We clean supermarkets, clinics and office halls under contract, and night staff are hard to find.
We want a commercial floor scrubbing robot that works alone and looks after itself between runs.

1. Volume: 1,500 a year.
2. In one pass it picks up loose litter, scrubs a track at least 370 mm wide and leaves the floor dry. On one side it cleans up to the wall.
3. It uses at least 12 L of clean water between visits to its station, and takes the dirty water back. Its structure must bear 29 kg of water.
4. It runs for 4 hours on a charge, and travels at 0.9 m/s or more.
5. Over everything, bristles and play included: at most 750 mm long, 650 wide and 770 high. Empty mass at most 80 kg.
6. Between jobs it crosses 5 mm sills and climbs 5 degree ramps with full tanks. Without power it stays put on the ramp.
7. It reverses into our existing station. Measured above the floor, the charging contacts are at 432 and 472 mm, the water supply at 375 and the drain at 300. All lie 17 mm left of the robot's centre line, seen in its forward direction.
8. It stops when it touches a person, keeps away from stairs and has an emergency stop. IEC 63327 applies.
9. Cleaners empty the litter, and exchange the battery and everything that wears on the floor, without tools.
10. It works indoors at 5 to 40 °C, in splashes and detergent.
11. Works cost: at most €4,500. Tooling must pay back within two years.
12. The maker builds cleaning machines. It has machining, sheet metal, welding, coating and assembly, and buys from moulders of plastic and rubber, foundries, forges, extruders, stampers, composite shops and electronics assemblers.

---

**What water, ramp and sill ask**

I use x forward, y left and z up from the floor. At 70 kg empty plus 29 kg of water, the robot weighs 99 × 9.81 = 971 N. A 5 degree ramp asks 971 × sin 5° = 85 N, plus about 19 N of rolling drag (2%). I estimate that the front support takes 40% of the weight, 390 N, and the drive axle 580 N.

**Fitting it into 750 × 650**

| Choice | Taken | Weighed against it | Why the other loses |
|---|---|---|---|
| Drive | two hub motors at the rear, swivel caster in front | one driven, steered front wheel | the ramp needs 104 / 390 = 0.27 of grip at the front, against 104 / 580 = 0.18 at the rear |
| Tanks | one behind the other | side by side | 14 kg of water moving 210 mm sideways shifts 14 × 9.81 × 210 / 350 = 82 N between the drive wheels |
| Scrubbing | two rollers that turn toward each other | two 210 mm discs | between drive wheels and caster lie 234 mm; discs leave 24 mm for litter |

The battery stands low in a steel tunnel, with its floor at z 220. The tanks stand above it, from z 380 to 604. A sloping stainless roof keeps leaks off the circuit boards.

**Scrubbing and catching litter in 228 mm**

Two 76 mm rollers, with their axes 79 mm apart, cover 420 mm. They throw litter back into a bin behind them. One aluminium extrusion forms roof, bin shelf and water pipe: a 5 mm bore along its front edge feeds ten 1 mm drip holes. The section is constant, so sawing, drilling, tapping and anodising finish it.

The deck lowers 42 mm to the floor and hangs on its actuator's pin, so it bears with its own weight and can ride up. Two gauge wheels limit how far the bristles bend. A side brush reaches 297 mm to the right of centre, past the 274 mm of the bumper.

**Drying the full track without catching on shelves**

The rear blade reaches about 274 mm each side, 54 mm beyond the rollers on the wider side. That puts its guard rollers outside the skirt. The squeegee therefore trails on a rubber bush and swings 8.8 degrees each way, which takes the struck guard roller inside the skirt's 261 mm half width.

Its beam follows a 500 mm arc that tightens to 80 mm at the ends, with 3.5 mm walls. A press brake can't fold a channel along that curve; a die casting can follow it.

**Forces against drives**

| Axis | Needs | Has |
|---|---|---|
| Wheels on the ramp | 104 N × 0.065 m = 6.8 N m | 2 × 4 N m rated |
| Caster at a 5 mm sill | 390 N × 18.7 / 32.5 = 224 N | 2 × 11 N m / 0.065 m = 338 N, peak |
| Drive wheels at a 5 mm sill | 580 N × 0.025 m = 14.5 N m | 2 × 11 N m, peak |
| Holding without power | 85 N × 0.065 m = 5.5 N m | 2 × 8 N m, spring-applied brakes |
| Rollers, both | 64 N × 0.5 × 0.038 m = 1.2 N m | 2 × 2.2 N m, belts one to one |
| Deck lift | 64 N (6.5 kg, estimated) | 500 N, self-locking |
| Squeegee lift | 36 N (3.7 kg, estimated) | limited to 130 N, since the arm closes on the skirt where fingers may be |

Each 15 mm wheel axle carries its load 41 mm outside its block: 290 N × 41 mm gives 12 N m and 36 MPa. Two ribs lead a sill's blow from the caster's hanger back to the front wall of the battery tunnel.

**Suction on a plastic tank**

The fan can draw 16 kPa. On the waste tank's rear wall, about 426 × 224 mm, that is 1.5 kN. The wall is 5 mm thick, and two deep grooves run down it and on along the floor. Whether it keeps its shape at 40 °C is to be tested. A ball float shuts the fan's intake before water reaches it.

**Materials and processes at 1,500 a year**

| Pieces | Material | Process | What it asks of the shape |
|---|---|---|---|
| Frame, brackets, squeegee arm | S235, handle arms S355 | laser, press brake, welding, powder coat | 2 to 5 mm sheet, open bends |
| Covers, skirts, lid, handle | PC-ABS | injection moulding | mostly 3 mm walls, draft |
| Tanks | HDPE | rotational moulding | large radii, openings cut later |
| Deck hood | 6063 | extrusion | one section |
| Squeegee beam | A380 | die casting | draft, open underside |
| Blade holder | PA6-GF30 | injection moulding | pegs, inserts set with heat |
| Deck end plates, drive shafts | 304 | laser; turning | flat plates; round steps and one flat |
| Blades | natural rubber | die cutting | flat strip |

The cost aim decides here. Moulds for the covers spread over 3,000 sets in two years. Press tools for the many different frame sheets would not pay back, so those stay on laser and brake. Tanks are rotomoulded because that tooling is simple; the slow cycle must still yield 3,000 tanks a year.

**Bought parts, cables and hoses**

Hub motors, gearmotors, actuators, fan, pump, battery, sensors and casters are bought. The suction hose is a stretch hose, because its lower end moves with the squeegee. Deck cables and water tube have loops for the lift. Rubber bushes line most cable and hose holes in base plate, floor plate and shelf. CAN, bumper and level leads have plugs that don't fit the sockets carrying 5 V or 25.6 V.

**Stopping**

The emergency stop and the bumper open a contactor that feeds all drives; the wheel brakes then close. Four drop sensors look down, two ahead of the caster and two behind the wheels.

**Building it and keeping it clean**

Running gear goes onto the base plate first, then lifts, waist, battery tunnel and boards, shelf with fan, tanks and roof. Covers follow, then deck, squeegee arm, skirts and squeegee; battery, handle and lid come last.

In service, a magnetic hatch on the left opens on the raised deck. Two thumb screws free the bearing plate, and both rollers slide out. The bin lifts out of its catch and slides out beside them. Two spring plungers release the squeegee, once its suction hose is pulled off. Four thumb screws then free its blade holder, and one under the side brush frees that. The battery sits behind a magnetic door, held by one thumb screw.

**Check against the brief**

The model that follows doesn't have the changes asked for below yet, and can't be released without them.

| Need | Verdict |
|---|---|
| 1 Volume | The processes suit series work, but capacity isn't shown: hours for 1,500 frames and 3,000 tanks a year are to be worked out |
| 2 Track | Met: 420 mm; litter pickup, drying and wall cleaning to be tested |
| 3 Water | The clean tank holds about 14 L, but at most 12.7 L lie between its feed barb and the level sender's end, less the float's height, so 12 L isn't shown; the sender must grow with the tank. Recovery missed: the dirty tank reports full at an estimated 10.4 L, so the robot may return early. The level switch must act before the float, so tank and roof must rise until 12 L fit below the switch; 80 mm of height are free. Strength with 29 kg to be tested |
| 4 Running time | Missed at full power: 25.6 V × 52 Ah = 1,331 Wh, and fan and rollers alone take 400 W, so at most 3.3 h. Four hours need an average below 333 W, so the controller caps the fan to keep within it; to be tested. If floors then stay wet, battery and tunnel must grow, within 80 kg and the height that the taller tank leaves; whether that is enough is to be checked |
| 4 Speed | Met: 1.03 m/s |
| 5 Size | Met: 648 × 575 × 690 mm; about 680 × 587 with the squeegee swung |
| 5 Mass | About 70 kg by estimate; to be weighed |
| 6 Ramp, sill | Torque and brakes met; wet grip to be tested, above all at the sill, which asks 25 / 60 = 0.42 |
| 7 Station | Heights and offset met: contacts 432 and 472 mm, supply 375, drain 300, all 17 mm left. The squeegee ends 106 mm behind the contacts and 127 mm behind the ports; whether the station reaches over it is to be measured |
| 8 Safety | Forward contact, stairs and IEC 63327 to be tested: the front drop sensors look down only 43 mm ahead of the caster's contact, so at full speed a depth camera must see a stair first. Near mapped stairs, or without a clear camera view, the controller caps the speed so that the robot brakes within 43 mm; that speed is to be measured. After reversing, the caster's 20 mm trail points forward and takes 40 of these 43 mm, so the controller first swings the caster round on floor just crossed. In reverse the rear pair looks 89 mm behind the wheels, so that speed needs a cap too. Stopping from 1.03 m/s within the bumper's 13 mm would take 41 m/s², beyond any tyre's grip, so the robot must slow down near people; to what speed is to be worked out. Missed in reverse and in turns: the contact edge covers the front only, and ultrasonic sensors watch the rear corners. A second edge must stand behind the squeegee and come off with it by hand, yet clear the station; 70 mm of length are free, but the station's room there is to be measured. Both flanks need edges too, which let the hatch open |
| 9 No tools | Met for litter, rollers, side brush, blades, battery and the complete squeegee, as long as its hose stays a push fit without a clamp. Socket screws would need a key, so thumb screws hold the side brush (one M4) and the blade holder (four M4); their heads are only 3.5 mm high, to leave room for fingers under the plungers. The two end blades are bonded to the holder and are changed with it. Missed for the wheels. Question to the buyer: may a mechanic change the wheels? |
| 10 Environment | To be tested |
| 11 Cost | Not costed, and the tooling's payback is still to be worked out; laser-cut frame, rotomoulded tanks and bought drives serve it |

One trap remains for service: on the power board three large supply sockets look alike, and so do five smaller ones, so their leads must be checked before the battery goes in. A swapped lead could feed drives past the contactor, so each socket must take only its own plug; which kinds carry these currents and fit the board is to be worked out.

design.py (build123d, millimetres) builds the pieces and their assembly, and ends with product, the parts list, where each made piece names the folder of its shop programs. Its other words: bodies: what moves as one, the first standing still; joins: how the copies of a body hold; joints: a tree, each at 0 in the pose drawn; stops: copies that meet at the end of a range; couples: gears, screws, belts and cables; followers: pushed along until they touch; rolls: how it runs on the floor; cables: drawn only; order: each copy with the way it comes from, and how far; show: about six seconds of the product at work; along: threaded on before the wire is fixed; carries: the load of its use; yearly: how many are made in a year; spec: the ratings, loads, sizes and flows of such a product; drives: what moves each axis; tools: tool points with their payload. Part 1 of 5:

FILE: design.py
"""Commercial floor scrubbing robot. X forward, Y to its left, Z up; deck and squeegee stand raised."""

import math
from functools import cache

from build123d import *


X, Y, Z = Vector(1, 0, 0), Vector(0, 1, 0), Vector(0, 0, 1)
SIDES = (-1, 1)  # right, left
FAR = 400  # reaches past the whole robot
CLEAR = {3: 3.4, 4: 4.5, 5: 5.5, 6: 6.6, 8: 9}  # clearance holes by thread
PITCH = {3: 0.5, 4: 0.7, 5: 0.8, 6: 1, 8: 1.25, 16: 1.5, 22: 1}
PILOT, BOSS_D = 3.3, 9  # for 4.2 tapping screws
NUTS = {"ISO4032 M4": (7, 3.2), "ISO4032 M5": (8, 4.7), "ISO4032 M6": (10, 5.2), "ISO4032 M8": (13, 6.8), "ISO4035 M8": (13, 4), "ISO7040 M6": (10, 5.2)}  # across flats, height

# Covers. A row is z, rear, front, half width; fullness is by quadrant, from front left
WALL, SEAM, DRAFT = 3, 0.5, math.tan(math.radians(1))
MID_X, RING_ANGLES = 15, (0, 13, 25, 34, 41, 47, 54, 64, 77, 90, 104, 118, 130, 140, 152, 166, 180)
FOOT, RIM, FULL = (222, -225, 272, 248), (635, -200, 205, 212), (3.7, 3.6, 3.6, 3.7)
SHELL_Z, FLANGE_DRAFT = 213.9, math.tan(math.radians(0.6))
REAR_SEAM, FRONT_SEAM, TOP_Z = 110, 98, 646
BAND_Z, BAND_SLOPE, BAND_H, BAND_PROUD, BAND_SEAT = 536, 0.2, 9, 2, 0.5
DOOR_X, DOOR_TOP = (-69, 109), 383
DOOR_MAGNETS, DOOR_TONGUE = [(-45, 330), (85, 330)], (24, -224)  # under each magnet a tongue rests on the floor plate: width, y of its tip
LAP, LAP_T = 6, 2  # a rebate behind a seam: how far it reaches, and its thickness
CAP_Z, CAP_D, CAP_FACE_D, CAP_H, CAP_HOLE = 429, 79, 64, 7, 70
CAP_HOOK_Y, CAP_HOOK_W, CAP_HOOK_ROOT, CAP_SLIT = 18, 4, 7, 1.5  # four hooks, on arms that run round the cap's spigot and are slit free of it
SONAR_X, SONAR_Z, SONAR_POCKET, SONAR_DEPTH, SONAR_PITCH, SONAR_D = (-191, 224), 249, (52, 26), 4, 23, 18
SHELL_SCREWS = [(-100, 225), (150, 225)]
FRONT_SCREWS, REAR_SCREWS = [(247, -86), (247, 86)], [(-202, -35), (-202, 60)]

# Front panel and pod
POD_X, POD_R, POD_Z, PANEL_PROUD = 229, 47, 534, 1
RECESS_X, RECESS_Z, RECESS = 217, 474, (104, 66)
CAMERA_Z, CAMERA_WINDOWS = (493.5, 462), ((96, 25), (96, 23))
FRONT_RIBS, PEG_X, PEG_D = [(-45, 521), (45, 521)], 265, 6  # the panel leans on the mast and hooks up onto a peg of the pod cap
CAMERA_DEPTH, CAMERA_SCREW, CAMERA_PLATE_SCREWS = 25, 22.5, [(-20, 440), (20, 440)]
CAMERA_TILT, CAMERA_BEND_Z = 30, 489  # the upper camera sees the floor from 200 ahead of the bumper
LIDAR_SCREWS = [(sx * 22, sy * 22) for sx in SIDES for sy in SIDES]

# Rear panel
DOCK_Y = 17
GRIP_POCKET = (13, 505, 555, 116)  # y, from z, to z, width
SLOT_Z, SLOT = (472, 432), (110, 21)
PORT_Z, PORT = 320, (128, 188)
CUPS, CUP_W, CUP_X = [(385, 44), (278, 70)], 113, -175  # fill and drain: z, height
PORT_HOLE_Z, CUP_NOTCHES = (375, 300), (-18, 18)
WELLS, WELL_D, WELL_X = [(-96, 559), (96, 559)], 18, -190
HOSE_Y, HOSE_D, HOSE_Z, CUFF_D, CUFF_Z, CLIP_Z = -78, 22, 202, 34, (488, 528), (252, 463)
BAR, BAR_R, BAR_GAP, BAR_SCREW, BAR_THREAD, INSULATOR = (30, 100, 6), 1.5, 3, 35, 10, (8, 120, 70)
BAR_Z = [z + s * (BAR[2] + BAR_GAP) / 2 for z in SLOT_Z for s in SIDES]
INSULATOR_SCREWS = [(DOCK_Y + s * 52, sum(SLOT_Z) / 2) for s in SIDES]
LUG_AT, LUG_BARREL, LUG_T = 20, 10, 1  # the cable lug's screws and barrel, from the bars' back

# Collar, lid and screen panel
TRAY_Z, STEP_X, NOTCH_X, NOTCH_Z = (610, 625), 39, (-148, 22), 614
STOP_AT, STOP_TILT, STOP_HOLE, SCOOP_Z, SCOOP_W = Vector(-193, 0, 598), 35, 22.3, 587, (72, 140)
TRAY_WELLS, WELL_Z, TRAY_SEAT = [(x, s * y) for x, y in ((62, 148), (150, 125)) for s in SIDES], TRAY_Z[0] + NUTS["ISO4032 M4"][1], 0.6
HANDLE_FEET, FOOT_D = [(-150, -60), (-150, 60)], 16
LOOM_AT, LOOM_D = (12.5, 84), 24  # the screen's cable
HINGE_X, HINGE_Z, KNUCKLE, PIN_D, PIN_FIT = 22, 638, 120, 6, 5.96
HINGE_D, HINGE_THREAD, HINGE_HEAD = 8, (6, 11), (13, 5.5)  # an ISO 7379 shoulder screw: its shoulder, and diameter and length of thread and head
HANDLE_ARM_Y, HANDLE_ARM_X, BRACKET_Y, LID_CHEEK, SHOULDER = 115.2, -150, 121.1, 124.9, 12  # the stack on each hinge pin
FRICTION_WASHER, HEEL, HANDLE_OPEN = (16, 1.5), (10, 25), 104  # the arm's heel meets a steel stop this far behind and below the pin
TRAY_PAD = (-96, 186, 34, 14, 6.5)  # a block under the handle in each finger notch: x, y, length, width, height
CROWN_Z, CROWN_R = 653, 4500
PANEL = (5, -195, 205, 30, 3.4)  # straight edge, far end, half width, corner radius, fullness
LID = (10, 197, 203, 35, 3.7)
PANEL_Z, LID_Z = (617, 634), 643
SCREEN_X, SCREEN, SCREEN_Z = -91, (138, 216), 644
GRIP = [(-134, 140, 13), (-21, 140, 12), (-21, 176, 12), (-134, 168, 14)]
PANEL_SCREWS = [(x, s * y) for x, y in ((-160, 128), (-75, 126), (-12, 126)) for s in SIDES]

# Skirt and waist
SKIRT_FOOT, SKIRT_RIM, SKIRT_FULL, SKIRT_TOP = (74, -237, 298, 261), (182, -235, 282, 251), (3.7, 3.35, 3.35, 7.5), 190
SKIRT_SEAM_Y, HATCH_X, HATCH_TOP = 101, 190, 162
ARCH = [(-260, 60), (-98, 60), (-98, 74), (-107, 74, 8), (-123, 160, 85), (-260, 164)]
SKIRT_SCREWS = {"rear": [(-207, -105), (-207, 105), (-84, -228), (-84, 228)], "front": [(-57, -229), (195, -227), (250, -150), (228, 90)],
                "left": [(-57, 229), (196, 207), (238, 142)]}
HATCH_MAGNETS, STRIKER_Y, STRIKER_Z, HATCH_PEG = [(-20, 152), (110, 152)], 236, 144, (22, 8)  # a peg ahead of each magnet: how far, diameter
SKIRT_HOLE = (-55, -238, 7)  # in the top flange: x, y, diameter
DOCK_EYE_Y, DOCK_EYE_Z, DOCK_EYE_D = [DOCK_Y + s * 57 for s in SIDES], 204, 12  # infrared receivers that find the dock
BUMPER_X, BUMPER_H, BUMPER_T = (122, 212), 25, 13  # where it ends, right and left
WAIST_X, WAIST_Y, WAIST_R, WAIST_SCREWS = (-190, 215), 215, 80, (-102, -80, 105, 127)
SCANNER_X, SCANNER = 241, (44, 114)
WAIST_CORNERS = [(WAIST_X[k] + (1 - 2 * k) * WAIST_R, s * (WAIST_Y - WAIST_R), angle) for k, s, angle in ((1, 1, 0), (0, 1, 90), (0, -1, 180), (1, -1, 270))]  # a light at each
STRIP_Z, STRIP_T, STRIP_LEAD_Y, LIGHT_SLOT = (178.5, 186.5), 3, -70, (WAIST_R + 4.5, WAIST_R + 9.5)  # the LED strip under the skirt's flange

# Frame, of laser-cut steel
SHEET, HEAVY, LIGHT = 3, 4, 2
BASE_Z, FLOOR_Z, SHELF_Z, TANK_Z, ROOF_Z = 178, 220, 374, 380, 607  # upper faces; the tanks' floor
FLANGE = 22
TUNNEL_X, TUNNEL_Y = (-68, 108), (-185, 136)
REAR_WEB, MAST_WEB, MAST_Y = -169, 183, 57  # their rear faces
RAIL_X, RAIL_Y, RAIL_SCREWS = (-110, 135), WAIST_Y - 2.7, [(x, s * 197) for x in (-100, 125) for s in SIDES]
SHELF_SCREWS = [(x, y) for x in (TUNNEL_X[0] - 16, TUNNEL_X[1] + 16) for y in (-172, -30, 110)]
ROOF_SCREWS, MAST_SCREWS = [(-182, -88), (-182, 88)], [(197, -39), (197, 39)]
RIB = (214, 180, 25)  # under the base plate, behind the caster: rear face, half length, depth
CASTER_RIB_Y, CASTER_RIB_X, CASTER_RIB_Z, RIB_POST = 17, (190, 266), 138, (116, 136)  # their posts pass through the base plate and bear under the front wall
JIG_D, WHEEL_JIG, CASTER_JIG, RAIL_JIG = 6, 64, 66, [(-35, 197), (60, 197)]  # pins through these holes locate hangers and rails, and plug welds fill them
DRIVER_WINDOW = ((20, -25), 144, 150)  # with the battery out, a hand reaches the drivers' sockets
CABLE_HOLE, HOSE_HOLE = 24, 50  # each has a rubber bush
CABLE_HOLES = {BASE_Z: [(-82, -55), (-82, 55), (180, -165), (-12, -45), (-12, 125), (98, 56), (108, 84), (185, 152)],
               FLOOR_Z: [(149, -38), (149, 38), (190, -108), (-108, -70), (-166, -148)], SHELF_Z: [(212, -10)]}
HOSE_HOLES = {BASE_Z: [(-161, 72.5)], FLOOR_Z: [(-155, 92), (184, 108)]}
SHELF_X, SHELF_Y = (-180, 236), 224

# Running gear
AXLE_X, WHEEL_D, TYRE_W, TRACK, AXLE_D = -113, 130, 46, 350, 15
BLOCK, BLOCK_Y, BLOCK_SCREW, SET_SCREW_Y = (50, 34, 32), 117, 17, 8
AXLE_END = BLOCK_Y - BLOCK[1] / 2 - 2
CASTER_X, CASTER_TRAIL, CASTER_D, CASTER_Z = 244, 20, 75, 100
CASTER_SCREWS = [(sx * 17, sy * 36) for sx in SIDES for sy in SIDES]
BRUSH_AT, BRUSH_R, BRUSH_Z, TUFTS = (249, -211), 84, 77, 15
BRUSH_FACE, BRUSH_SHAFT = BRUSH_Z + HEAVY, 21  # of its motor
MOTOR_37_SCREWS = [(15.5 * math.cos(math.radians(a)), 15.5 * math.sin(math.radians(a))) for a in (0, 120, 240)]

# Lifts
LIFT, STROKE = 42, 50  # down to a level floor; the rest lets deck and squeegee bear with their weight and follow hollows
ROD_D, ROD_L, ROD_THREAD, LIFT_PIN_D, LIFT_PIN_Z = 12, 160, 15, 5, 165
LIFTS = {"deck": (165, 70), "squeegee": (-125, 42)}  # x, half span of the guide rods
BUSH_SCREW, ACTUATOR_SCREW, LUG_SCREW = 16, 20, 19

# Roller deck
ROLLER_X, ROLLER_Z, ROLLER_D, ROLLER_Y = (56, 135), 80, 76, (-200, 220)
HOOD_X, HOOD_Z, HOOD_Y, BIN_Z, BIN_TOP = (-46, 182), 124, (-202, 222), 61, 137
HOOD_SCREWS, HOOD_ROOF, HOOD_LIP = [(-37, 140), (95.5, 130), (176, 117)], 128, 93
IDLER_SCREWS, BIN_LIFT, BIN_CATCH, BIN_DRAINS = HOOD_SCREWS[1:], 2.3, (-30, 200), range(-170, 200, 40)  # the bin is lifted out of its catch and drawn
BIN_KEEL = (HOOD_X[0] + 34, BIN_Z - 3.5)  # x, z
BELT_SPAN, PULLEY_TEETH, BELT_PITCH, BELT_W, BELT_TAKE_UP = 70, 16, 5, 9, 2  # HTD 220-5M-9, tensioned by the motor's slots
MOTOR_Z, PLATE_Y = ROLLER_Z + BELT_SPAN, HOOD_Y[0] - HEAVY
MOTOR_PCD, HOUSING_PCD, COVER_SCREWS = 35, 39, [(95.5, 80), (95.5, 150)]
BEARING = (12, 24, 6)  # 6901
GAUGE_Y, GAUGE_X, SMALL_WHEEL_D, GAUGE_SCREW = (-99, 163), 199, 30, (8, 98.5)
GAUGE_Z = LIFT + SMALL_WHEEL_D / 2 + 5  # the bristles give 5 before the gauge wheels carry
GALLERY, GALLERY_D, GALLERY_FLOOR, WATER_Y, WATER_BARB_H = (175.5, 106.5), 5, 101.5, 125, 12  # a bore along the hood's front
DRIP_Y, DRIP_D = range(-170, 200, 40), 1  # it wets the floor ahead of the front roller through these

# Squeegee. Its curve is the beam's rear face: a long arc, a short straight, a tight arc and a straight tip
BEAM_X, BEAM_ARCS, BEAM_FLAT, BEAM_TIP, REAR_WALL_TIP, BLADE_TIP = -298, ((500, 26), (80, 72)), 5, 16, 2, 42
BEAM_W, BEAM_Z, BEAM_WALL, BLADE_T = 38, (59, 96), 3.5, 3
ARM_X, ARM_Y, ARM_Z, ARM_DROP, CHEEK_X, CHEEK_Z = (-276, -150), 65, 151, 35, (-251, -221), 87
YOKE_X, PLUNGER_AT, YOKE_PIN_AT, SADDLE_X = (-292, -256), (-271, 133), (-271, 114), (-206, -190)
YOKE_PLAY, PLUNGER_PULL = 0.6, 6  # at each side of the arm; a plunger's stroke
PIVOT_X, PIVOT_D, PIVOT_L, PIVOT_SCREW, ROCK = -88, 30, 36, 21, 1.5  # the arm trails on a rubber bush, which centres it and lets it rock on the floor
CARRIER_X, CARRIER_Y, ARM_NOSE, TONGUE_X, TONGUE_Z, TONGUE_W = -143, 58, (44, 3), (-196, -168), 124, 50  # a corner of the arm's nose ends the swing on the carrier
NOSE_X, NOSE_WELLS = -291, [(-43, 129), (43, 129)]
THROAT_X, THROAT, SPIGOT_Z = -277, (16, 48), 123
YOKE_SCREWS, ELBOW_SCREWS = ([(THROAT_X, -y), (THROAT_X, y)] for y in (52, 33))
KNOB_AT, KNOB_Z, KNOB_D, TAB_T, CASTER_OFFSET = (-284, 220), 135, 44, 5, 14
TAB_SCREWS, GUARD_AT, GUARD_D, GUARD_H = [(-242, 185), (-234, 203)], (-184, 254), 48, 18
HOLDER_SCREWS, HOLDER_Z = [(-265.5, 113), (-252, 158)], (62, 85)
BEAM_DIMPLE = (-264, 80)
DROP_Z, DROP_SENSORS = 143, [(-194, 153, 156), (258, 118, 0)]  # x, y, angle: a pair behind the wheels, and a pair ahead of the caster

# Tanks and water
CLEAN_WALL, WASTE_WALL, TANK_R, TANK_HALF = 4, 5, 11, (223, 203)  # half width at floor and roof
TANK_RIB_Y, WALL_RIB, FLOOR_RIB = 68, (24, 26), (140, 12)  # against 16 kPa, in the waste tank's rear wall (half width, depth) and floor (end, height)
CLEAN_X, WASTE_X = (-163, 12), (13, 236, 199)
MOUTH_AT, MOUTH_D, NECK_D, NECK_Z = (106, 0), 100, 128, 631
GASKET_T, GASKET_GAP, BAYONET_R, BAYONET_W, BAYONET_TURN = 5, 3.7, 75, 16, 25  # the cover's two lugs turn under the collar's tray
FILLER_AT, FILLER_D, FILLER_BORE, FILLER_HOLE = (-95, -100), 40, 34, 54  # a rubber neck seals the tank to the tray, which sheds spills over its rear edge
BAG_D, BAG_Y, BAG_TOP, BAG_CUFF = 85, 6.5, 612, (40, 43.5, 55)  # the cuff: across, from y, to y
FAN_AT, RISER_AT, PIPE_D, PIPE_WALL, GROMMET_D = (162, -108), (106, 156), 32, 1.5, 40
FEED_AT, FILL_AT, EMPTY_AT, BARB_D, BARB = (-125, -140), (-128, -62), (46, 190), 16, 10
DRAIN_AT, DRAIN_D, PIPE_Z = (172, 128), 24, (352, 554)
FAN_SCREWS = [(FAN_AT[0] + dx, FAN_AT[1] + dy) for dx, dy in ((38, 0), (-19, 33), (-19, -33))]
CLEAN_LEVEL_AT, WASTE_LEVEL_AT = (-128, 80), (110, -130)
SWITCH_REACH, FLOAT_NECK = 90, 11  # the level switch reports a full tank before the ball shuts; the ball's valve stands that far above its pipe
EXHAUST_AT, EXHAUST_Z, EXHAUST_GAP = (191, -42), (165, 308), 2  # the fan's damp air is led out under the base plate
PAD, PAD_T, SIDE_PAD_T, PAD_GAP = 36, 9, 4, 3  # foam presses the tanks up against the roof plate, and takes up 2.2 of their height each way
PADS = [(-125, 10), (-125, 120), (-30, -160), (-30, 160), (60, -160), (60, 112), (190, 88), (150, 0)]
SIDE_PADS = [(REAR_WEB + SHEET, y, 405, X) for y in (-70, 80)] + [(MAST_WEB, 0, 405, -X)]

# Electrics
BATTERY, BATTERY_Y, BATTERY_SCREW = (174, 320, 148), -208, (20, -222)
CONTACT_X, CONTACT_Z, CONTACT_D, CONTACT_REACH = (-14, 0), 20, 6, 12  # the socket's two poles
BOARD_T, BOARD_GAP, BOARD_Z = 1.6, 7, 294
DRIP_ROOF_X, DRIP_ROOF_Y, DRIP_ROOF_Z, DRIP_ROOF_T = 156, (-58, 135), (340, 358, 360), 1  # over both boards: z of its foot, its front edge and its bend
BOARDS = {"power": (82, (100, 124)), "control": (-14, (80, 124))}  # y, size
BOARD_INSET = 5
PLUGS = {  # the middle of each socket on its board
    "power": {"battery": (-12, 2), "contactor": (-32, -9), "wheels": (-28, -52), "rollers": (-6, -52), "fan": (12, -52), "charger": (-27, 43),
              "computer": (42, 22), "coil": (43, 4), "stop": (43, -8), "link": (43, -40), "signals": (44, 40)},
    "control": {"link": (33, 42), "signals": (-2, 56), "drop 3": (-21, 56), "drop 4": (34, 27.5), "dock": (16, 47), "computer": (34, 16), "sonar 3": (34, 2), "sonar 4": (34, -13), "drop 2": (34, -27), "clean level": (34, -38), "waste level": (34, -48),
                "deck": (-34, 42), "squeegee": (-34, 25), "brush": (-34, 11), "pump": (-34, 1), "water valve": (-34, -9), "drain valve": (-34, -19), "fan": (-34, -29), "bumper": (-34, -39), "lights": (-34, -48),
                "sonar 1": (-21, -56), "sonar 2": (-6, -56), "drop 1": (8, -56), "drivers": (21, -56), "battery": (20, 56)},
}
UNITS = {  # bought boxes with two ears: where they stand, and their size
    "wheel driver": (Plane((15, -130, BASE_Z), -X, Z), (150, 96, 30)),
    "roller driver": (Plane((15, 70, BASE_Z)), (110, 70, 28)),
    "drain union": (Plane((WAIST_X[0] + 14, HOSE_Y, BASE_Z), Y, Z), (28, 20, 37)),
    "contactor": (Plane((175, -165, FLOOR_Z)), (40, 34, 44)),
    "socket": (Plane((20, BATTERY_Y + BATTERY[1] + 12, FLOOR_Z)), (60, 24, 40)),
    "pump": (Plane((-128, -142, FLOOR_Z), Y, Z), (90, 44, 46)),
    "water valve": (Plane((-170, -100, FLOOR_Z), Y, Z), (36, 24, 44)),
    "drain valve": (Plane((-40, 166, FLOOR_Z)), (56, 32, 48)),
    "computer": (Plane((TUNNEL_X[0] - SHEET, -112, 320), -Y, -X), (110, 76, 34)),
}
BASE_UNITS, FLOOR_UNITS = ("wheel driver", "roller driver", "drain union"), ("contactor", "socket", "pump", "water valve", "drain valve")
EAR, EAR_T, SOCKETS = 6, 2, {"wheel driver": 5, "roller driver": 4, "computer": 7}


# ---------------------------------------------------------------- shapes that many pieces use

def outline(points):
    """A closed outline through corners (x, y) or (x, y, radius)."""
    corners, arcs = [Vector(p[0], p[1]) for p in points], []
    for k, c in enumerate(corners):
        a, b = (corners[k - 1] - c).normalized(), (corners[(k + 1) % len(corners)] - c).normalized()
        r, half = (*points[k], 0)[2], math.acos(max(a.dot(b), -1)) / 2
        arcs.append((c + a * (r / math.tan(half)), c + (a + b).normalized() * (r / math.sin(half) - r), c + b * (r / math.tan(half))) if r else (c,))
    edges = []
    for before, arc in zip(arcs[-1:] + arcs, arcs):
        if (arc[0] - before[-1]).length > 1e-6:
            edges.append(Edge.make_line(before[-1], arc[0]))
        if len(arc) > 1:
            edges.append(Edge.make_three_point_arc(*arc))
    return Wire(edges)


def oblong(w, h, r, at=(0, 0)):
    return outline([(at[0] + sx * w / 2, at[1] + sy * h / 2, r) for sx, sy in ((-1, -1), (1, -1), (1, 1), (-1, 1))])


def offset_corners(points, by):
    """The corners of an open line moved to its left by that much; radii follow."""
    p = [Vector(q[0], q[1]) for q in points]
    left = [Z.cross((b - a).normalized()) for a, b in zip(p, p[1:])]
    out = []
    for q, given, a, b in zip(p, points, left[:1] + left, left + left[-1:]):
        moved, r = q + (a + b) * (by / (1 + a.dot(b))), (*given, 0)[2]
        out.append((moved.X, moved.Y, r and r - math.copysign(1, a.cross(b).Z) * by))
    return out


def grown(points, by):
    """An anticlockwise outline's corners, moved outward."""
    return offset_corners([points[-1], *points, points[0]], -by)[1:-1]


def strip(points, t):
    """The section of bent sheet along its middle line; inside radius t."""
    middle = [points[0], *((*p, 1.5 * t) for p in points[1:-1]), points[-1]]
    return Face(outline(offset_corners(middle, t / 2) + offset_corners(middle, -t / 2)[::-1]))


def slab(x=(-FAR, FAR), y=(-FAR, FAR), z=(0, 2 * FAR)):
    return Solid.make_box(abs(x[1] - x[0]), abs(y[1] - y[0]), abs(z[1] - z[0]), Plane((min(x), min(y), min(z))))


def rod(at, way, d, length, draft=0.0):
    """A round body from a point; with draft it grows as it goes."""
    plane = Plane(at, z_dir=way)
    return Solid.make_cone(d / 2, d / 2 + draft * length, length, plane) if draft else Solid.make_cylinder(d / 2, length, plane)


def through(*wires):
    return Solid.make_loft(wires, ruled=True)


def prism(wire, way):
    return Solid.extrude(Face(wire), way)


def at_x(x):
    """The plane across X, with Y and Z as its axes."""
    return Plane.YZ.offset(x)


def at_y(y):
    """The plane across Y, with X and Z as its axes."""
    return Plane.XZ.offset(-y)


def at_z(z):
    return Plane.XY.offset(z)


def beyond(plane):
    """All that lies on the side to which a plane looks."""
    return Solid.make_box(4 * FAR, 4 * FAR, 2 * FAR, Plane(plane.from_local_coords((-2 * FAR, -2 * FAR)), plane.x_dir, plane.z_dir))


def turned(profile):
    """A round body about Z from the corners (radius, z) of its half section."""
    return Solid.revolve(Face(Plane.XZ * outline(profile)), 360, Axis.Z)


def blind_thread(at, way, d, depth):
    """A tapped hole, with the drilled run-out under it."""
    r, run_out = (d - PITCH[d]) / 2, depth + 1.6 * PITCH[d]
    return facing(at, way) * turned([(0, 0), (d / 2, 0), (d / 2, depth), (r, depth), (r, run_out), (0, run_out + 0.6 * r)])


def mirrored(points):
    return [(x, s * y) for x, y in points for s in SIDES]


def polar(r, angle, at=(0, 0)):
    return at[0] + r * math.cos(math.radians(angle)), at[1] + r * math.sin(math.radians(angle))


def facing(at, way):
    """The place at a point whose Z points that way."""
    return Plane(at, z_dir=way).location


# ---------------------------------------------------------------- outer bodies; "i" is how far inside the skin a body lies

def row_at(z, low=FOOT, high=RIM):
    """Rear, front and half width at that height."""
    return [a + (b - a) * (z - low[0]) / (high[0] - low[0]) for a, b in zip(low[1:], high[1:])]


def superellipse(angle, n):
    c, s = polar(1, angle)
    r = (abs(c) ** n + abs(s) ** n) ** (-1 / n)
    return r * c, r * s


def ring(z, row, i=0.0, full=FULL):
    """The plan of the robot at one height."""
    rear, front, half = row
    edges, rate = [], math.radians(half - i)
    for side, (ahead, behind) in ((1, full[:2]), (-1, full[:1:-1])):
        points = [superellipse(a, ahead if a < 90 else behind) for a in RING_ANGLES]
        points = [Vector(MID_X + u * ((front - MID_X if u > 0 else MID_X - rear) - i), side * v * (half - i), z) for u, v in points]
        edges.append(Edge.make_spline(points, [Y * side * rate, Y * -side * rate], parameters=list(RING_ANGLES), scale=False))
    return Wire(edges)


@cache
def hull(i):
    """The tapered shell, with the chamfer at its foot."""
    return through(ring(FOOT[0] - 14, FOOT[1:], i + 7), ring(FOOT[0], FOOT[1:], i), ring(CROWN_Z + 10, row_at(CROWN_Z + 10), i))


def band_plane(up=0.0):
    return Plane((0, 0, BAND_Z + up), X - Z * BAND_SLOPE, Z + X * BAND_SLOPE)


def footed(body, i, out, reach):
    """The body above its bottom flange, which has draft along the way out of the mould."""
    return body & beyond(Plane(out * reach + Z * (SHELL_Z + i), out.cross(Z), Z - out * FLANGE_DRAFT))


def waist(i):
    return oblong(WAIST_X[1] - WAIST_X[0] - 2 * i, 2 * (WAIST_Y - i), WAIST_R - i, (sum(WAIST_X) / 2, 0))


def waist_room(gap):
    return prism(at_z(BASE_Z - 10) * waist(-gap), Z * (FLOOR_Z - BASE_Z + 10))


def scanner_room(top):
    return slab((WAIST_X[1], SCANNER_X + SCANNER[0] / 2 + 0.5), (-SCANNER[1] / 2 - 1, SCANNER[1] / 2 + 1), (BASE_Z, top))


def past_seams():
    """All that lies left of the right shell's seams."""
    return prism(outline([(-FAR, -REAR_SEAM), (0, -REAR_SEAM), (0, -FRONT_SEAM), (FAR, -FRONT_SEAM), (FAR, FAR), (-FAR, FAR)]), Z * 2 * FAR)


def on_side(x, z):
    """The point of the shell's right side, and the way that it looks there in plan."""
    rear, front, half = row_at(z)
    a, n = (front - MID_X, FULL[0]) if x > MID_X else (MID_X - rear, FULL[1])
    u = abs(x - MID_X) / a
    v = (1 - u ** n) ** (1 / n)
    return Vector(x, -v * half, z), Vector(math.copysign(u ** (n - 1) / a, x - MID_X), -v ** (n - 1) / half).normalized()


def sonar_plane(x, depth=0.0, side=-1):
    """The floor of a sonar's pocket, or that much behind it."""
    at, out = on_side(x, SONAR_Z)
    at, out = Vector(at.X, -side * at.Y, at.Z), Vector(out.X, -side * out.Y)
    return Plane(at - out * (SONAR_DEPTH + depth), Z.cross(out), out)


def cap_plane():
    at, above = on_side(0, CAP_Z)[0], on_side(0, CAP_Z + 10)[0]
    return Plane(at, X, X.cross(above - at))


def rear_x(z):
    return row_at(z)[0]


@cache
def side_body(i):
    """The right side of the shell, with its two sonar pockets."""
    body = footed(hull(i), i, -Y, FOOT[3])
    for x in SONAR_X:
        plane, (w, h) = sonar_plane(x, i), SONAR_POCKET
        body -= through(*(Pos(0, -out) * (plane * oblong(w + 2 * i + out / 12, h + 2 * i + out / 12, h / 2 - 1 + i)) for out in (0, 30)))
    return body


def door_room(gap):
    corners = [(DOOR_X[0], 0), (DOOR_X[1], 0), (DOOR_X[1], DOOR_TOP, 10), (DOOR_X[0], DOOR_TOP, 10)]
    return prism(at_y(-WAIST_Y + 10) * outline(grown(corners, gap)), -Y * 60)


@cache
def side_skin():
    with BuildPart() as skin:
        add(side_body(0))
        add(side_body(WALL), mode=Mode.SUBTRACT)
        add(past_seams(), mode=Mode.SUBTRACT)
        add(beyond(band_plane(BAND_SEAT)), mode=Mode.SUBTRACT)
        for x, y in SHELL_SCREWS:  # level pads that bear on the floor plate
            add(slab((x - 8, x + 8), (-y - 10, -WAIST_Y + 10), (SHELL_Z + 1, FLOOR_Z - SHEET)))
        add(waist_room(1), mode=Mode.SUBTRACT)
    return skin.part


def shell_holes(side):
    """Drilled after moulding: point, way, diameter, depth."""
    holes = [((x, side * y, SHELL_Z - 2), Z, CLEAR[4], 8) for x, y in SHELL_SCREWS]
    for x in SONAR_X:
        plane = sonar_plane(x, side=side)
        holes += [(plane.from_local_coords((s * SONAR_PITCH / 2, 0, 4)), -plane.z_dir, SONAR_D + 0.5, 14) for s in SIDES]
    return holes + [(cap_plane().offset(2).origin, -cap_plane().z_dir, CAP_HOLE, 18)] * (side < 0)


def drill(holes):
    add([rod(*hole) for hole in holes], mode=Mode.SUBTRACT)


def make_right_shell(drilled=True):
    with BuildPart() as shell:
        add(side_skin())
        add(door_room(SEAM / 2), mode=Mode.SUBTRACT)
        if drilled:
            drill(shell_holes(-1))
    return shell.part


def make_left_shell(drilled=True):
    with BuildPart() as shell:
        add(side_skin())
        mirror(about=Plane.XZ, mode=Mode.REPLACE)
        if drilled:
            drill(shell_holes(1))
    return shell.part


def magnet_post(at, way, body):
    """A hollow post from a magnet's face to the middle of a cover's wall, with a seat for a 12 x 3 magnet."""
    return (rod(at, way, 16, 40, DRAFT) & body(WALL / 2)) - rod(at, way, 12.1, 3) - (rod(at, way, 10.5, 40, -DRAFT) & body(WALL - 0.3))


def door_notch():
    """Passes the battery screw's nut."""
    x, y = BATTERY_SCREW
    return prism(outline([(x - 7, y - 7), (x + 7, y - 7), (x + 7.5, y + 20), (x - 7.5, y + 20)]), Z * FLOOR_Z)


def make_battery_door():
    with BuildPart() as door:
        add(side_skin())
        add(door_room(-SEAM / 2), mode=Mode.INTERSECT)
        add(door_notch(), mode=Mode.SUBTRACT)
        for x, z in DOOR_MAGNETS:
            add(magnet_post((x, BATTERY_Y, z), -Y, side_body))
            add(through(*(at_y(y) * oblong(DOOR_TONGUE[0] + d, 2 + d, 0.5, (x, FLOOR_Z + 1.13)) for y, d in ((DOOR_TONGUE[1], 0), (-FOOT[3] - 2, 0.6)))) & side_body(WALL / 2))
    return door.part


def round_cap_room(i):
    """The inside of the cap and its spigot, that far into their wall."""
    r = CAP_HOLE / 2 - 1.8 + i
    return turned([(0, -7), (r + 0.2, -7), (r, 2.4 + i), (r - 2.4, CAP_H - 2.4 + i), (0, CAP_H - 2.4 + i)])


def make_round_cap():
    r, tip = CAP_HOLE / 2 - 0.1, CAP_HOOK_Y + CAP_HOOK_W / 2
    with BuildPart() as cap:
        with BuildSketch(Plane.XZ):  # the hooks' barbs snap behind the shell
            add(Face(outline([(0, -6.5), (r - 0.4, -6.5), (r + 0.55, -4.2), (r + 0.55, -WALL - 0.4), (r, -WALL - 0.4), (r, 0), (CAP_D / 2, 0), (CAP_D / 2 - 0.02, 1), (CAP_FACE_D / 2, CAP_H, 1.5), (0, CAP_H)])))
        revolve(axis=Axis.Z)
        add(round_cap_room(0), mode=Mode.SUBTRACT)
        hooks = [slab(y=(s * (tip - CAP_HOOK_W), s * tip), z=(-FAR, 0)) for s in SIDES]
        add(sleeve(CAP_D, 2 * r, -7, -WALL).cut(*hooks), mode=Mode.SUBTRACT)
        with BuildSketch(Plane.YZ):  # the slits run under the flange and past each arm's tip
            add(Face(outline([(CAP_HOOK_ROOT, 0), (CAP_HOOK_ROOT, -CAP_SLIT, 1), (tip, -CAP_SLIT), (tip, -7), (tip + CAP_SLIT, -7), (tip + CAP_SLIT, 0)])))
            mirror(about=Plane.YZ)
        extrude(amount=CAP_D / 2, both=True, mode=Mode.SUBTRACT)
    return cap.part


def band_body(i):
    """The band's outside: a proud strip, and a lip that locates the collar."""
    return (hull(i - BAND_PROUD) - beyond(band_plane(BAND_H / 2 - i))) + (hull(WALL + 0.3 + i) - beyond(band_plane(BAND_H / 2 + 4 - i)))


def front_gap(gap):
    return slab((0, FAR), (-FRONT_SEAM - gap, FRONT_SEAM + gap))


def seam_laps(x, seam):
    """A rebate inside each edge of a panel: it grows out of the wall, and passes behind the side shell."""
    room = lambda side, reach: slab(x, (side * (seam - 4), side * (seam + reach)), (FOOT[0] + 4, 2 * FAR)) - beyond(band_plane(-BAND_H))
    return [(hull(WALL / 2) & room(s, -SEAM)) + (hull(WALL + 0.2) & room(s, LAP)) - hull(WALL + 0.2 + LAP_T) for s in SIDES]


def make_band():
    with BuildPart() as band:
        add(band_body(0))
        add(beyond(band_plane(-BAND_H / 2)), mode=Mode.INTERSECT)
        add(hull(WALL + 2.9), mode=Mode.SUBTRACT)
        add(hull(-0.2) - beyond(band_plane(BAND_SEAT)), mode=Mode.SUBTRACT)
        add(front_gap(0), mode=Mode.SUBTRACT)
    return band.part


def pod(i):
    """The nose under the lidar: round in front, flaring into the panel."""
    half = lambda r, z: [(0, z), (r * 0.3, z, r * 0.6), (r, z + 17, r * 0.45), (r, TOP_Z + 12), (0, TOP_Z + 12)]
    section = lambda x, r, z: at_x(x) * outline([(-p[0], *p[1:]) for p in half(r, z)[3:0:-1]] + half(r, z)[1:4])
    nose = Solid.revolve(Face(at_x(POD_X) * outline(half(POD_R - i, POD_Z + i))), -180, Axis((POD_X, 0, 0), Z))
    return nose + through(section(POD_X, POD_R - i, POD_Z + i), section(POD_X - 36, POD_R + 9 - i, POD_Z - 9 + i))


@cache
def front_body(i):
    w, h = RECESS
    recess = through(at_x(RECESS_X - i) * oblong(w + 2 * i, h + 2 * i, 9 + i, (0, RECESS_Z)), at_x(RECESS_X + 28) * oblong(w + 8 + 2 * i, h + 10 + 2 * i, 11 + i, (0, RECESS_Z - 2)))
    return footed(hull(i - PANEL_PROUD), i, X, FOOT[2]) + pod(i) - recess


def make_front_panel(drilled=True):
    with BuildPart() as panel:
        add(front_body(0))
        add(front_body(WALL), mode=Mode.SUBTRACT)
        add(slab((100, FAR), (SEAM - FRONT_SEAM, FRONT_SEAM - SEAM), (0, TOP_Z)), mode=Mode.INTERSECT)
        add(seam_laps((100, FAR), FRONT_SEAM))
        for x, y in FRONT_SCREWS:
            add(slab((x - 9, x + 13), (y - 8, y + 8), (SHELL_Z + 1, FLOOR_Z - SHEET)))
        add(waist_room(1), mode=Mode.SUBTRACT)
        add(scanner_room(FLOOR_Z - SHEET), mode=Mode.SUBTRACT)
        for y, z in FRONT_RIBS:
            add(through(*(at_x(MAST_WEB + SHEET + x) * oblong(t, 10 + x / 6, 0.5, (y, z + 4)) for x, t in ((0, 1.6), (50, 2.6)))) & front_body(WALL / 2))
        ledge = [(PEG_X - PEG_D, TOP_Z - 2.2), (POD_X + POD_R, TOP_Z - 2.5), (POD_X + POD_R, TOP_Z - 0.1), (PEG_X - PEG_D, TOP_Z - 0.4)]
        add(prism(at_y(FAR) * outline(ledge), -Y * 2 * FAR) & pod(WALL / 2))
        with BuildSketch(at_x(RECESS_X + 1)):  # camera windows
            for z, size in zip(CAMERA_Z, CAMERA_WINDOWS):
                with Locations((0, z)):
                    SlotOverall(*size)
        extrude(amount=-WALL - 2, mode=Mode.SUBTRACT)
        with BuildSketch(at_x(POD_X + 20)):  # air slot
            SlotArc(Edge.make_three_point_arc((-28, 588), (0, 572), (28, 588)), 4)
        extrude(amount=POD_R, mode=Mode.SUBTRACT)
        if drilled:
            drill(front_holes())
    return panel.part


def front_holes():
    return foot_holes(FRONT_SCREWS) + [((PEG_X, 0, TOP_Z + 1), -Z, PEG_D + 0.5, 5)]


def foot_holes(places):
    return [((x, y, SHELL_Z - 2), Z, CLEAR[4], 8) for x, y in places]


def make_pod_cap():
    back, lip = LID[1] + 2, row_at(TOP_Z)[1] + PANEL_PROUD
    with BuildPart() as cap:
        with BuildSketch(at_z(TOP_Z)) as plan:
            with Locations((POD_X, 0)):
                Circle(POD_R + 0.5)
            Polygon((back, -FRONT_SEAM + SEAM), (lip, -FRONT_SEAM + SEAM), (lip + 2, -POD_R - 14), (POD_X, -POD_R + 1), (POD_X, POD_R - 1), (lip + 2, POD_R + 14),
                    (lip, FRONT_SEAM - SEAM), (back, FRONT_SEAM - SEAM), align=None)
            fillet(plan.vertices().filter_by(lambda v: abs(v.X - lip - 2) < 0.01), 20)
        extrude(amount=WALL)
        chamfer(cap.faces().sort_by(Axis.Z)[-1].edges(), 0.8)
        add(rod((PEG_X, 0, TOP_Z), -Z, PEG_D, 4, -2 * DRAFT) - rod((PEG_X, 0, TOP_Z), -Z, PEG_D - 3.4, 4, 2 * DRAFT))
        with BuildSketch(at_z(TOP_Z + WALL)):  # seam of the lidar's seat
            with Locations((POD_X, 0)):
                RectangleRounded(70, 70, 14)
                RectangleRounded(67, 67, 12.5, mode=Mode.SUBTRACT)
        extrude(amount=-0.6, mode=Mode.SUBTRACT)
        with BuildSketch(at_z(TOP_Z)):
            with Locations((POD_X, 0)):
                Circle(8)
                with Locations(LIDAR_SCREWS):
                    Circle(CLEAR[3] / 2)
        extrude(amount=WALL, mode=Mode.SUBTRACT)
    return cap.part


def hose_plane(z):
    """Across the drain hose, which leans with the rear panel; its X points forward."""
    at, above = (Vector(rear_x(h) + 1, HOSE_Y, h) for h in (z, z + 10))
    return Plane(at, Y.cross(above - at), above - at)


@cache
def rear_body(i):
    body = footed(hull(i), i, -X, -FOOT[1])
    y, low, high, w = GRIP_POCKET
    body -= through(at_x(-212) * oblong(w + 4 + 2 * i, high - low + 12 + 2 * i, 14 + i, (y, (low + high) / 2 - 4)),
                    at_x(-180 + i) * oblong(w - 22 + 2 * i, 22 + 2 * i, 8 + i, (y, high - 13)))
    groove = lambda z, r: hose_plane(z) * outline([(-25, -r - i - 2), (r + i, -r - i, r + i - 1), (r + i, r + i, r + i - 1), (-25, r + i + 2)])
    body -= through(*(groove(z, r) for z, r in ((SHELL_Z - 20, HOSE_D / 2 + 5), (CUFF_Z[0] - 18, HOSE_D / 2 + 5), (CUFF_Z[0] - 6, CUFF_D / 2 + 3), (CUFF_Z[1] + 10 + i, CUFF_D / 2 + 3))))
    for y, z in WELLS:
        body -= rod((WELL_X + i, y, z), -X, WELL_D + 2 * i - 1, 25, 2 * DRAFT)
    return body


def port_room(gap):
    return prism(at_x(-240) * oblong(PORT[0] + 2 * gap, PORT[1] + 2 * gap, 13 + gap, (DOCK_Y, PORT_Z)), X * 40)


def rear_holes():
    return foot_holes(REAR_SCREWS) + [(clip_plane(z).offset(2).origin, -clip_plane(z).z_dir, 5, 9) for z in CLIP_Z]


def clip_plane(z):
    """The floor of the hose's groove, where a clip stands; its Z points back."""
    hose = hose_plane(z)
    return Plane(hose.origin + hose.x_dir * (HOSE_D / 2 + 5), Y, -hose.x_dir)


def make_rear_panel(drilled=True):
    with BuildPart() as panel:
        add(rear_body(0))
        add(rear_body(WALL), mode=Mode.SUBTRACT)
        add(slab((-FAR, -100), (SEAM - REAR_SEAM, REAR_SEAM - SEAM)), mode=Mode.INTERSECT)
        add(beyond(band_plane(BAND_SEAT)), mode=Mode.SUBTRACT)
        add(seam_laps((-FAR, -100), REAR_SEAM))
        for x, y in REAR_SCREWS:
            add(slab((x - 14, x + 9), (y - 8, y + 8), (SHELL_Z + 1, FLOOR_Z - SHEET)))
        add(waist_room(1), mode=Mode.SUBTRACT)
        add(slab((-FAR, WAIST_X[0]), (HOSE_Y - 14, HOSE_Y + 14), (0, FOOT[0] + 4)), mode=Mode.SUBTRACT)
        add(port_room(SEAM), mode=Mode.SUBTRACT)
        with BuildSketch(at_x(-220)):  # slots for the dock's blades
            with Locations([(DOCK_Y, z) for z in SLOT_Z]):
                RectangleRounded(*SLOT, 4)
        extrude(amount=18, mode=Mode.SUBTRACT)
        seat = REAR_WEB - NUTS["ISO4032 M5"][1]
        for y, z in WELLS:
            add(rod((seat, y, z), -X, 10.5, seat - WELL_X - 1, DRAFT))
            add(rod((seat, y, z), -X, CLEAR[5] + 0.4, seat - WELL_X + 1, -DRAFT / 2), mode=Mode.SUBTRACT)
        if drilled:
            drill(rear_holes())
    return panel.part


@cache
def port_body(i):
    body = (hull(i) & port_room(-SEAM - i)) + (hull(WALL + i) & slab((-FAR, -150), (-100, 130), (FOOT[0] + 1, 440)))
    for z, h in CUPS:
        body -= through(at_x(-230) * oblong(CUP_W + 2 + 2 * i, h + 2 + 2 * i, 8 + i, (DOCK_Y, z)), at_x(CUP_X + i) * oblong(CUP_W - 2 + 2 * i, h - 2 + 2 * i, 7 + i, (DOCK_Y, z)))
    top = CUPS[1][0] + CUPS[1][1] / 2
    for y in CUP_NOTCHES:
        body -= through(*(at_x(x) * oblong(w + 2 * i, 12 + w + 2 * i, w / 2 - 0.2 + i, (DOCK_Y + y, top)) for x, w in ((-230, 5), (-212 + i, 4.4))))
    return body


def port_holes():
    """The fill coupling in the back of the upper cup, and the drain spout in the back of the lower one."""
    return [((CUP_X - 1, DOCK_Y, z), X, BARB_D + 0.4, 10) for z in PORT_HOLE_Z]


def make_port_frame():
    with BuildPart() as frame:
        add(port_body(0))
        add(port_body(2), mode=Mode.SUBTRACT)
        add(prism(at_x(-240) * oblong(PORT[0] + 6, PORT[1] + 6, 16, (DOCK_Y, PORT_Z)), X * 80), mode=Mode.INTERSECT)
        drill(port_holes())
    return frame.part


def stop_plane(depth=0.0):
    out = Vector(polar(-1, STOP_TILT)[0], 0, polar(1, STOP_TILT)[1])
    return Plane(STOP_AT - out * depth, Y, out)


def scoop(i):
    corners = [(-SCOOP_W[1] / 2, RIM[0] + 5), (-SCOOP_W[0] / 2, SCOOP_Z, 8), (SCOOP_W[0] / 2, SCOOP_Z, 8), (SCOOP_W[1] / 2, RIM[0] + 5)]
    return prism(at_x(-220) * outline(grown(corners, i)), X * 70) & beyond(stop_plane(i))


def tray_pads(i):
    x, y, long, wide, high = TRAY_PAD
    return [through(*(at_z(z) * oblong(long - 2 * (d + i), wide - d - 2 * i, 3.5 - i, (x, s * y)) for z, d in ((TRAY_Z[0] - i - 1, 0), (TRAY_Z[0] + high - i, 3)))) for s in SIDES]

def above_tray(i):
    """All that lies above the collar's stepped tray and in its screw wells."""
    corners = [(-FAR, TRAY_Z[0]), (STEP_X, TRAY_Z[0]), (STEP_X + 2, TRAY_Z[1]), (FAR, TRAY_Z[1]), (FAR, 700), (-FAR, 700)]
    wells = [rod((x, y, WELL_Z - i), Z, 11 + 2 * i, 30, 2 * DRAFT) for x, y in TRAY_WELLS]
    return prism(at_y(FAR) * outline(grown(corners, i)), -Y * 2 * FAR).fuse(*wells).cut(*tray_pads(i))


def collar_room(i):
    return hull(i) - above_tray(i) - scoop(i)


def stop_hole():
    return [(stop_plane(-2).origin, -stop_plane().z_dir, STOP_HOLE, 14)]


def make_collar(drilled=True):
    well = through(ring(TRAY_Z[0] - 5, row_at(TOP_Z), 2.6), ring(TOP_Z + 5, row_at(TOP_Z), 1.9))
    with BuildPart() as collar:
        add(hull(0) & beyond(band_plane(BAND_H / 2)))
        add(collar_room(WALL), mode=Mode.SUBTRACT)
        add(well & above_tray(0), mode=Mode.SUBTRACT)
        add(scoop(0), mode=Mode.SUBTRACT)
        add([rod((*p, WELL_Z + TRAY_SEAT), -Z, 9, 1) for p in TRAY_WELLS])  # seats for the screws
        with BuildSketch(at_y(FAR)):  # the rim, with a notch at each side for the fingers
            add(Face(outline([(-FAR, RIM[0]), (NOTCH_X[0] - 4, RIM[0], 8), (NOTCH_X[0] + 16, NOTCH_Z, 16), (NOTCH_X[1] - 20, NOTCH_Z, 16), (NOTCH_X[1] - 8, RIM[0] - 2, 10),
                              (NOTCH_X[1] + 12, RIM[0], 10), (165, RIM[0], 20), (188, TOP_Z, 20), (FAR, TOP_Z), (FAR, 700), (-FAR, 700)])))
        extrude(amount=2 * FAR, mode=Mode.SUBTRACT)
        add([pad & slab(z=(NOTCH_Z, TOP_Z)) for pad in tray_pads(0)])
        with BuildSketch(at_z(FOOT[0])):
            Polygon((FAR, -FRONT_SEAM), (FAR, FRONT_SEAM), (LID[1] - 4, FRONT_SEAM), (LID[1] - 4, 60), (MAST_WEB - 2, 50), (MAST_WEB - 2, -50), (LID[1] - 4, -60), (LID[1] - 4, -FRONT_SEAM), align=None)
        extrude(amount=2 * FAR, mode=Mode.SUBTRACT)
        with BuildSketch(at_z(ROOF_Z - 1)):  # openings in the tray
            with Locations(MOUTH_AT):
                Circle(NECK_D / 2 + 6)
                RectangleRounded(BAYONET_W + 3, 2 * BAYONET_R + 3, 1.5, rotation=BAYONET_TURN)
            with Locations(FILLER_AT):
                Circle(FILLER_HOLE / 2)
            with Locations(LOOM_AT):
                Circle(LOOM_D / 2)
            with Locations([(HINGE_X, s * (KNUCKLE + 12)) for s in SIDES]):
                RectangleRounded(26, 30, 2)
            with Locations([(HINGE_X, s * HANDLE_ARM_Y) for s in SIDES]):
                RectangleRounded(62, 12, 2)
            with Locations(TRAY_WELLS):
                Circle(CLEAR[4] / 2)
            with Locations(ROOF_SCREWS):
                Circle(CLEAR[5] / 2)
        extrude(amount=TRAY_Z[1] - ROOF_Z + 2, mode=Mode.SUBTRACT)
        if drilled:
            drill(stop_hole())
    return collar.part


def leaf(size, z, i):
    """The plan of the lid or the screen panel: straight at the hinge, round at the far end."""
    near, far, half, r, n = size
    way = math.copysign(1, far - near)
    x = near + way * r
    bow = [superellipse(a, n) for a in range(-90, 91, 10)]
    bow = [Vector(x + u * (far - x - way * i), v * (half - i), z) for u, v in bow]
    corner = lambda s: [Vector(x - way * (r - i) * math.sin(a), s * (half - r + (r - i) * math.cos(a)), z) for a in (0, math.pi / 4, math.pi / 2)]
    return Wire([Edge.make_spline(bow, [X * way, X * -way], parameters=list(range(len(bow)))), Edge.make_three_point_arc(*corner(1)),
                 Edge.make_line(corner(1)[-1], corner(-1)[-1]), Edge.make_three_point_arc(*corner(-1)[::-1])])


def crown(x, i):
    """What lies under the gently domed top."""
    arc = [Vector(r, 0, CROWN_Z - i - r * r / (2 * CROWN_R)) for r in (-300, 0, 300)]
    bow = lambda dx: Wire([Edge.make_three_point_arc(*(Vector(x + dx, p.X, p.Z - dx * dx / CROWN_R * 1.5) for p in arc)),
                           *Wire.make_polygon([(x + dx, 300, arc[0].Z - dx * dx / CROWN_R * 1.5), (x + dx, 300, 600), (x + dx, -300, 600), (x + dx, -300, arc[0].Z - dx * dx / CROWN_R * 1.5)], close=False).edges()])
    return Solid.make_loft([bow(dx) for dx in (-130, 0, 130)])


def grip_slot(side, rows):
    """Rows are z and how much wider than at its waist the slot is."""
    return through(*(at_z(z) * outline([(x, side * y, r) for x, y, r in grown(GRIP, wide)]) for z, wide in rows))


@cache
def panel_top_body(i):
    low = PANEL_Z[1] - i
    body = through(*(leaf(PANEL, z, inset + i) for z, inset in ((low, 0), (641 - i / 3, 0.4), (645 - i * 0.7, 2), (647.5 - i, 5), (CROWN_Z + 2 - i, 26)))) & crown(SCREEN_X, i)
    knuckle = [(-6, low - 4), (HINGE_X + 12 - i, low - 4), (HINGE_X + 11.6 - i, HINGE_Z + 11 - i, 10 - i), (-6, HINGE_Z + 11 - i)]
    bar = prism(at_y(FAR) * outline(knuckle), -Y * 2 * FAR) & through(*(at_z(z) * oblong(100, 2 * (KNUCKLE - i - d), 1) for z, d in ((600, -0.5), (660, 0.5))))
    body += bar - slab((-FAR, PANEL[0] + 3 - i), z=(0, low))
    body -= through(*(at_z(z) * oblong(SCREEN[0] + w + 2 * i, SCREEN[1] + w * 0.7 + 2 * i, 3 + i + w / 4, (SCREEN_X, 0)) for z, w in ((SCREEN_Z - i, 6), (CROWN_Z + 1, 26))))
    for side in SIDES:
        body -= grip_slot(side, [(low - 1, i), (644 - i / 3, 1 + i), (648 - i, 3.5 + i), (CROWN_Z + 1, 12 + i)])
    return body


def pin_holes(inner, outer):
    return [((HINGE_X, s * outer, HINGE_Z), Y * -s, HINGE_D + 0.2, outer - inner) for s in SIDES]


def arm_slots(x, shut, mouth):
    """Where the handle's steel arms pass a wall, between two heights."""
    return [through(*(at_z(z) * oblong(x[1] - x[0] + d, SHEET + 0.9 + d, 0, (sum(x) / 2, s * HANDLE_ARM_Y)) for z, d in ((shut, 0), (mouth, 0.5)))) for s in SIDES]


def top_slots():
    return arm_slots((HINGE_X + 5, HINGE_X + 13), HINGE_Z + 6.5, PANEL_Z[1] - 5)


def tray_slots():
    return arm_slots((PANEL[0] - 17, PANEL[0] + 1), PANEL_Z[0] + WALL, PANEL_Z[1] + 1)


def make_panel_top(drilled=True):
    with BuildPart() as top:
        add(panel_top_body(0))
        add(panel_top_body(WALL), mode=Mode.SUBTRACT)
        with BuildSketch(at_z(SCREEN_Z)):
            with Locations((SCREEN_X, 0)):
                RectangleRounded(*SCREEN, 2)
        extrude(amount=-WALL, mode=Mode.SUBTRACT)
        for x, y in PANEL_SCREWS:
            add(rod((x, y, PANEL_Z[1]), Z, BOSS_D - 1.4, 20, DRAFT * 0.7) & panel_top_body(WALL / 2))
            add(rod((x, y, PANEL_Z[1]), Z, PILOT + 0.2, 20, -DRAFT * 0.7) & panel_top_body(WALL - 0.6), mode=Mode.SUBTRACT)
        add(top_slots(), mode=Mode.SUBTRACT)
        if drilled:
            drill(pin_holes(KNUCKLE - 8, KNUCKLE + 1))
    return top.part


@cache
def panel_tray_body(i):
    low, high = PANEL_Z[0] + i, PANEL_Z[1] + i
    body = through(*(leaf(PANEL, z, inset + i) for z, inset in ((low, 13 - i / 2), (low + 4, 6), (low + 10 - i / 2, 1.5), (high, 0))))
    for side in SIDES:
        body -= grip_slot(side, [(low - 1, 4 + i), (low + 5, 1 + i), (high + 1, i)])
    for x, y in PANEL_SCREWS:
        body -= rod((x, y, PANEL_Z[1] - WALL + i), -Z, 9 + 1.4 * i, 25, DRAFT)
    return body - rod(stop_plane().origin, stop_plane().z_dir, 42 + 2 * i, 26 + i)  # room over the stop button


def make_panel_tray():
    with BuildPart() as tray:
        add(panel_tray_body(0))
        add(panel_tray_body(WALL), mode=Mode.SUBTRACT)
        with BuildSketch(at_z(PANEL_Z[1] - WALL - 1)):
            with Locations(PANEL_SCREWS):
                Circle(CLEAR[4] / 2)
        extrude(amount=WALL + 2, mode=Mode.SUBTRACT)
        add(tray_slots(), mode=Mode.SUBTRACT)
        for at in mirrored([(x, HANDLE_ARM_Y + s * (SHEET / 2 + 0.95)) for x in (HANDLE_ARM_X + 16, -42) for s in SIDES]):  # forks for the steel arms
            add(through(*(at_z(PANEL_Z[0] + z) * oblong(24 - d, 1.8 - d, 0.4, at) for z, d in ((WALL - 1, 0), (WALL + 7, 0.2)))))
    return tray.part


def make_handle_arm():
    """About the hinge; it carries a push on the raised handle to the stop"""
    back, low, floor = HANDLE_ARM_X - HINGE_X, -HEEL[1], PANEL_Z[0] + WALL - HINGE_Z
    c, s = polar(1, HANDLE_OPEN)
    raised = lambda x, z: (x * c - z * s, x * s + z * c)  # a point as it lies with the handle up
    start = raised(-HEEL[0], (floor + HEEL[0] * s) / c)
    with BuildPart() as arm:
        with BuildSketch(Plane.XZ):
            add(Face(outline([(back, floor, 2), start, (*raised(-HEEL[0], low), 1), (*raised(7 - HEEL[0], low), 2), (0, 7, 10), (-22, 7, 4), (-34, 3.8, 4), (back, 3.8, 2)])))
            holes([(0, 0)], HINGE_THREAD[0])
        extrude(amount=SHEET / 2, both=True)
    return arm.part


def make_handle_stop():
    """Stands on the roof plate"""
    face = HINGE_X - HEEL[0]
    with BuildPart() as stop:
        with BuildSketch(Plane.XZ):
            add(Face(outline([(face - 18, ROOF_Z), (face, ROOF_Z), (face, ROOF_Z + 13, 1), (face - 7, ROOF_Z + 13, 2), (face - 18, ROOF_Z + 5, 2)])))
        extrude(amount=TAB_T / 2, both=True)
    return stop.part


@cache
def lid_body(i):
    low = LID_Z - i
    body = through(*(leaf(LID, z, inset + i) for z, inset in ((low, 0), (646 - i / 2, 0.05), (648 - i, 2.5), (CROWN_Z + 2 - i, 22)))) & crown(sum(LID[:2]) / 2, i)
    return body - rod((POD_X, 0, low - 1), Z, 2 * (POD_R + 2.5 + i), 20, DRAFT)
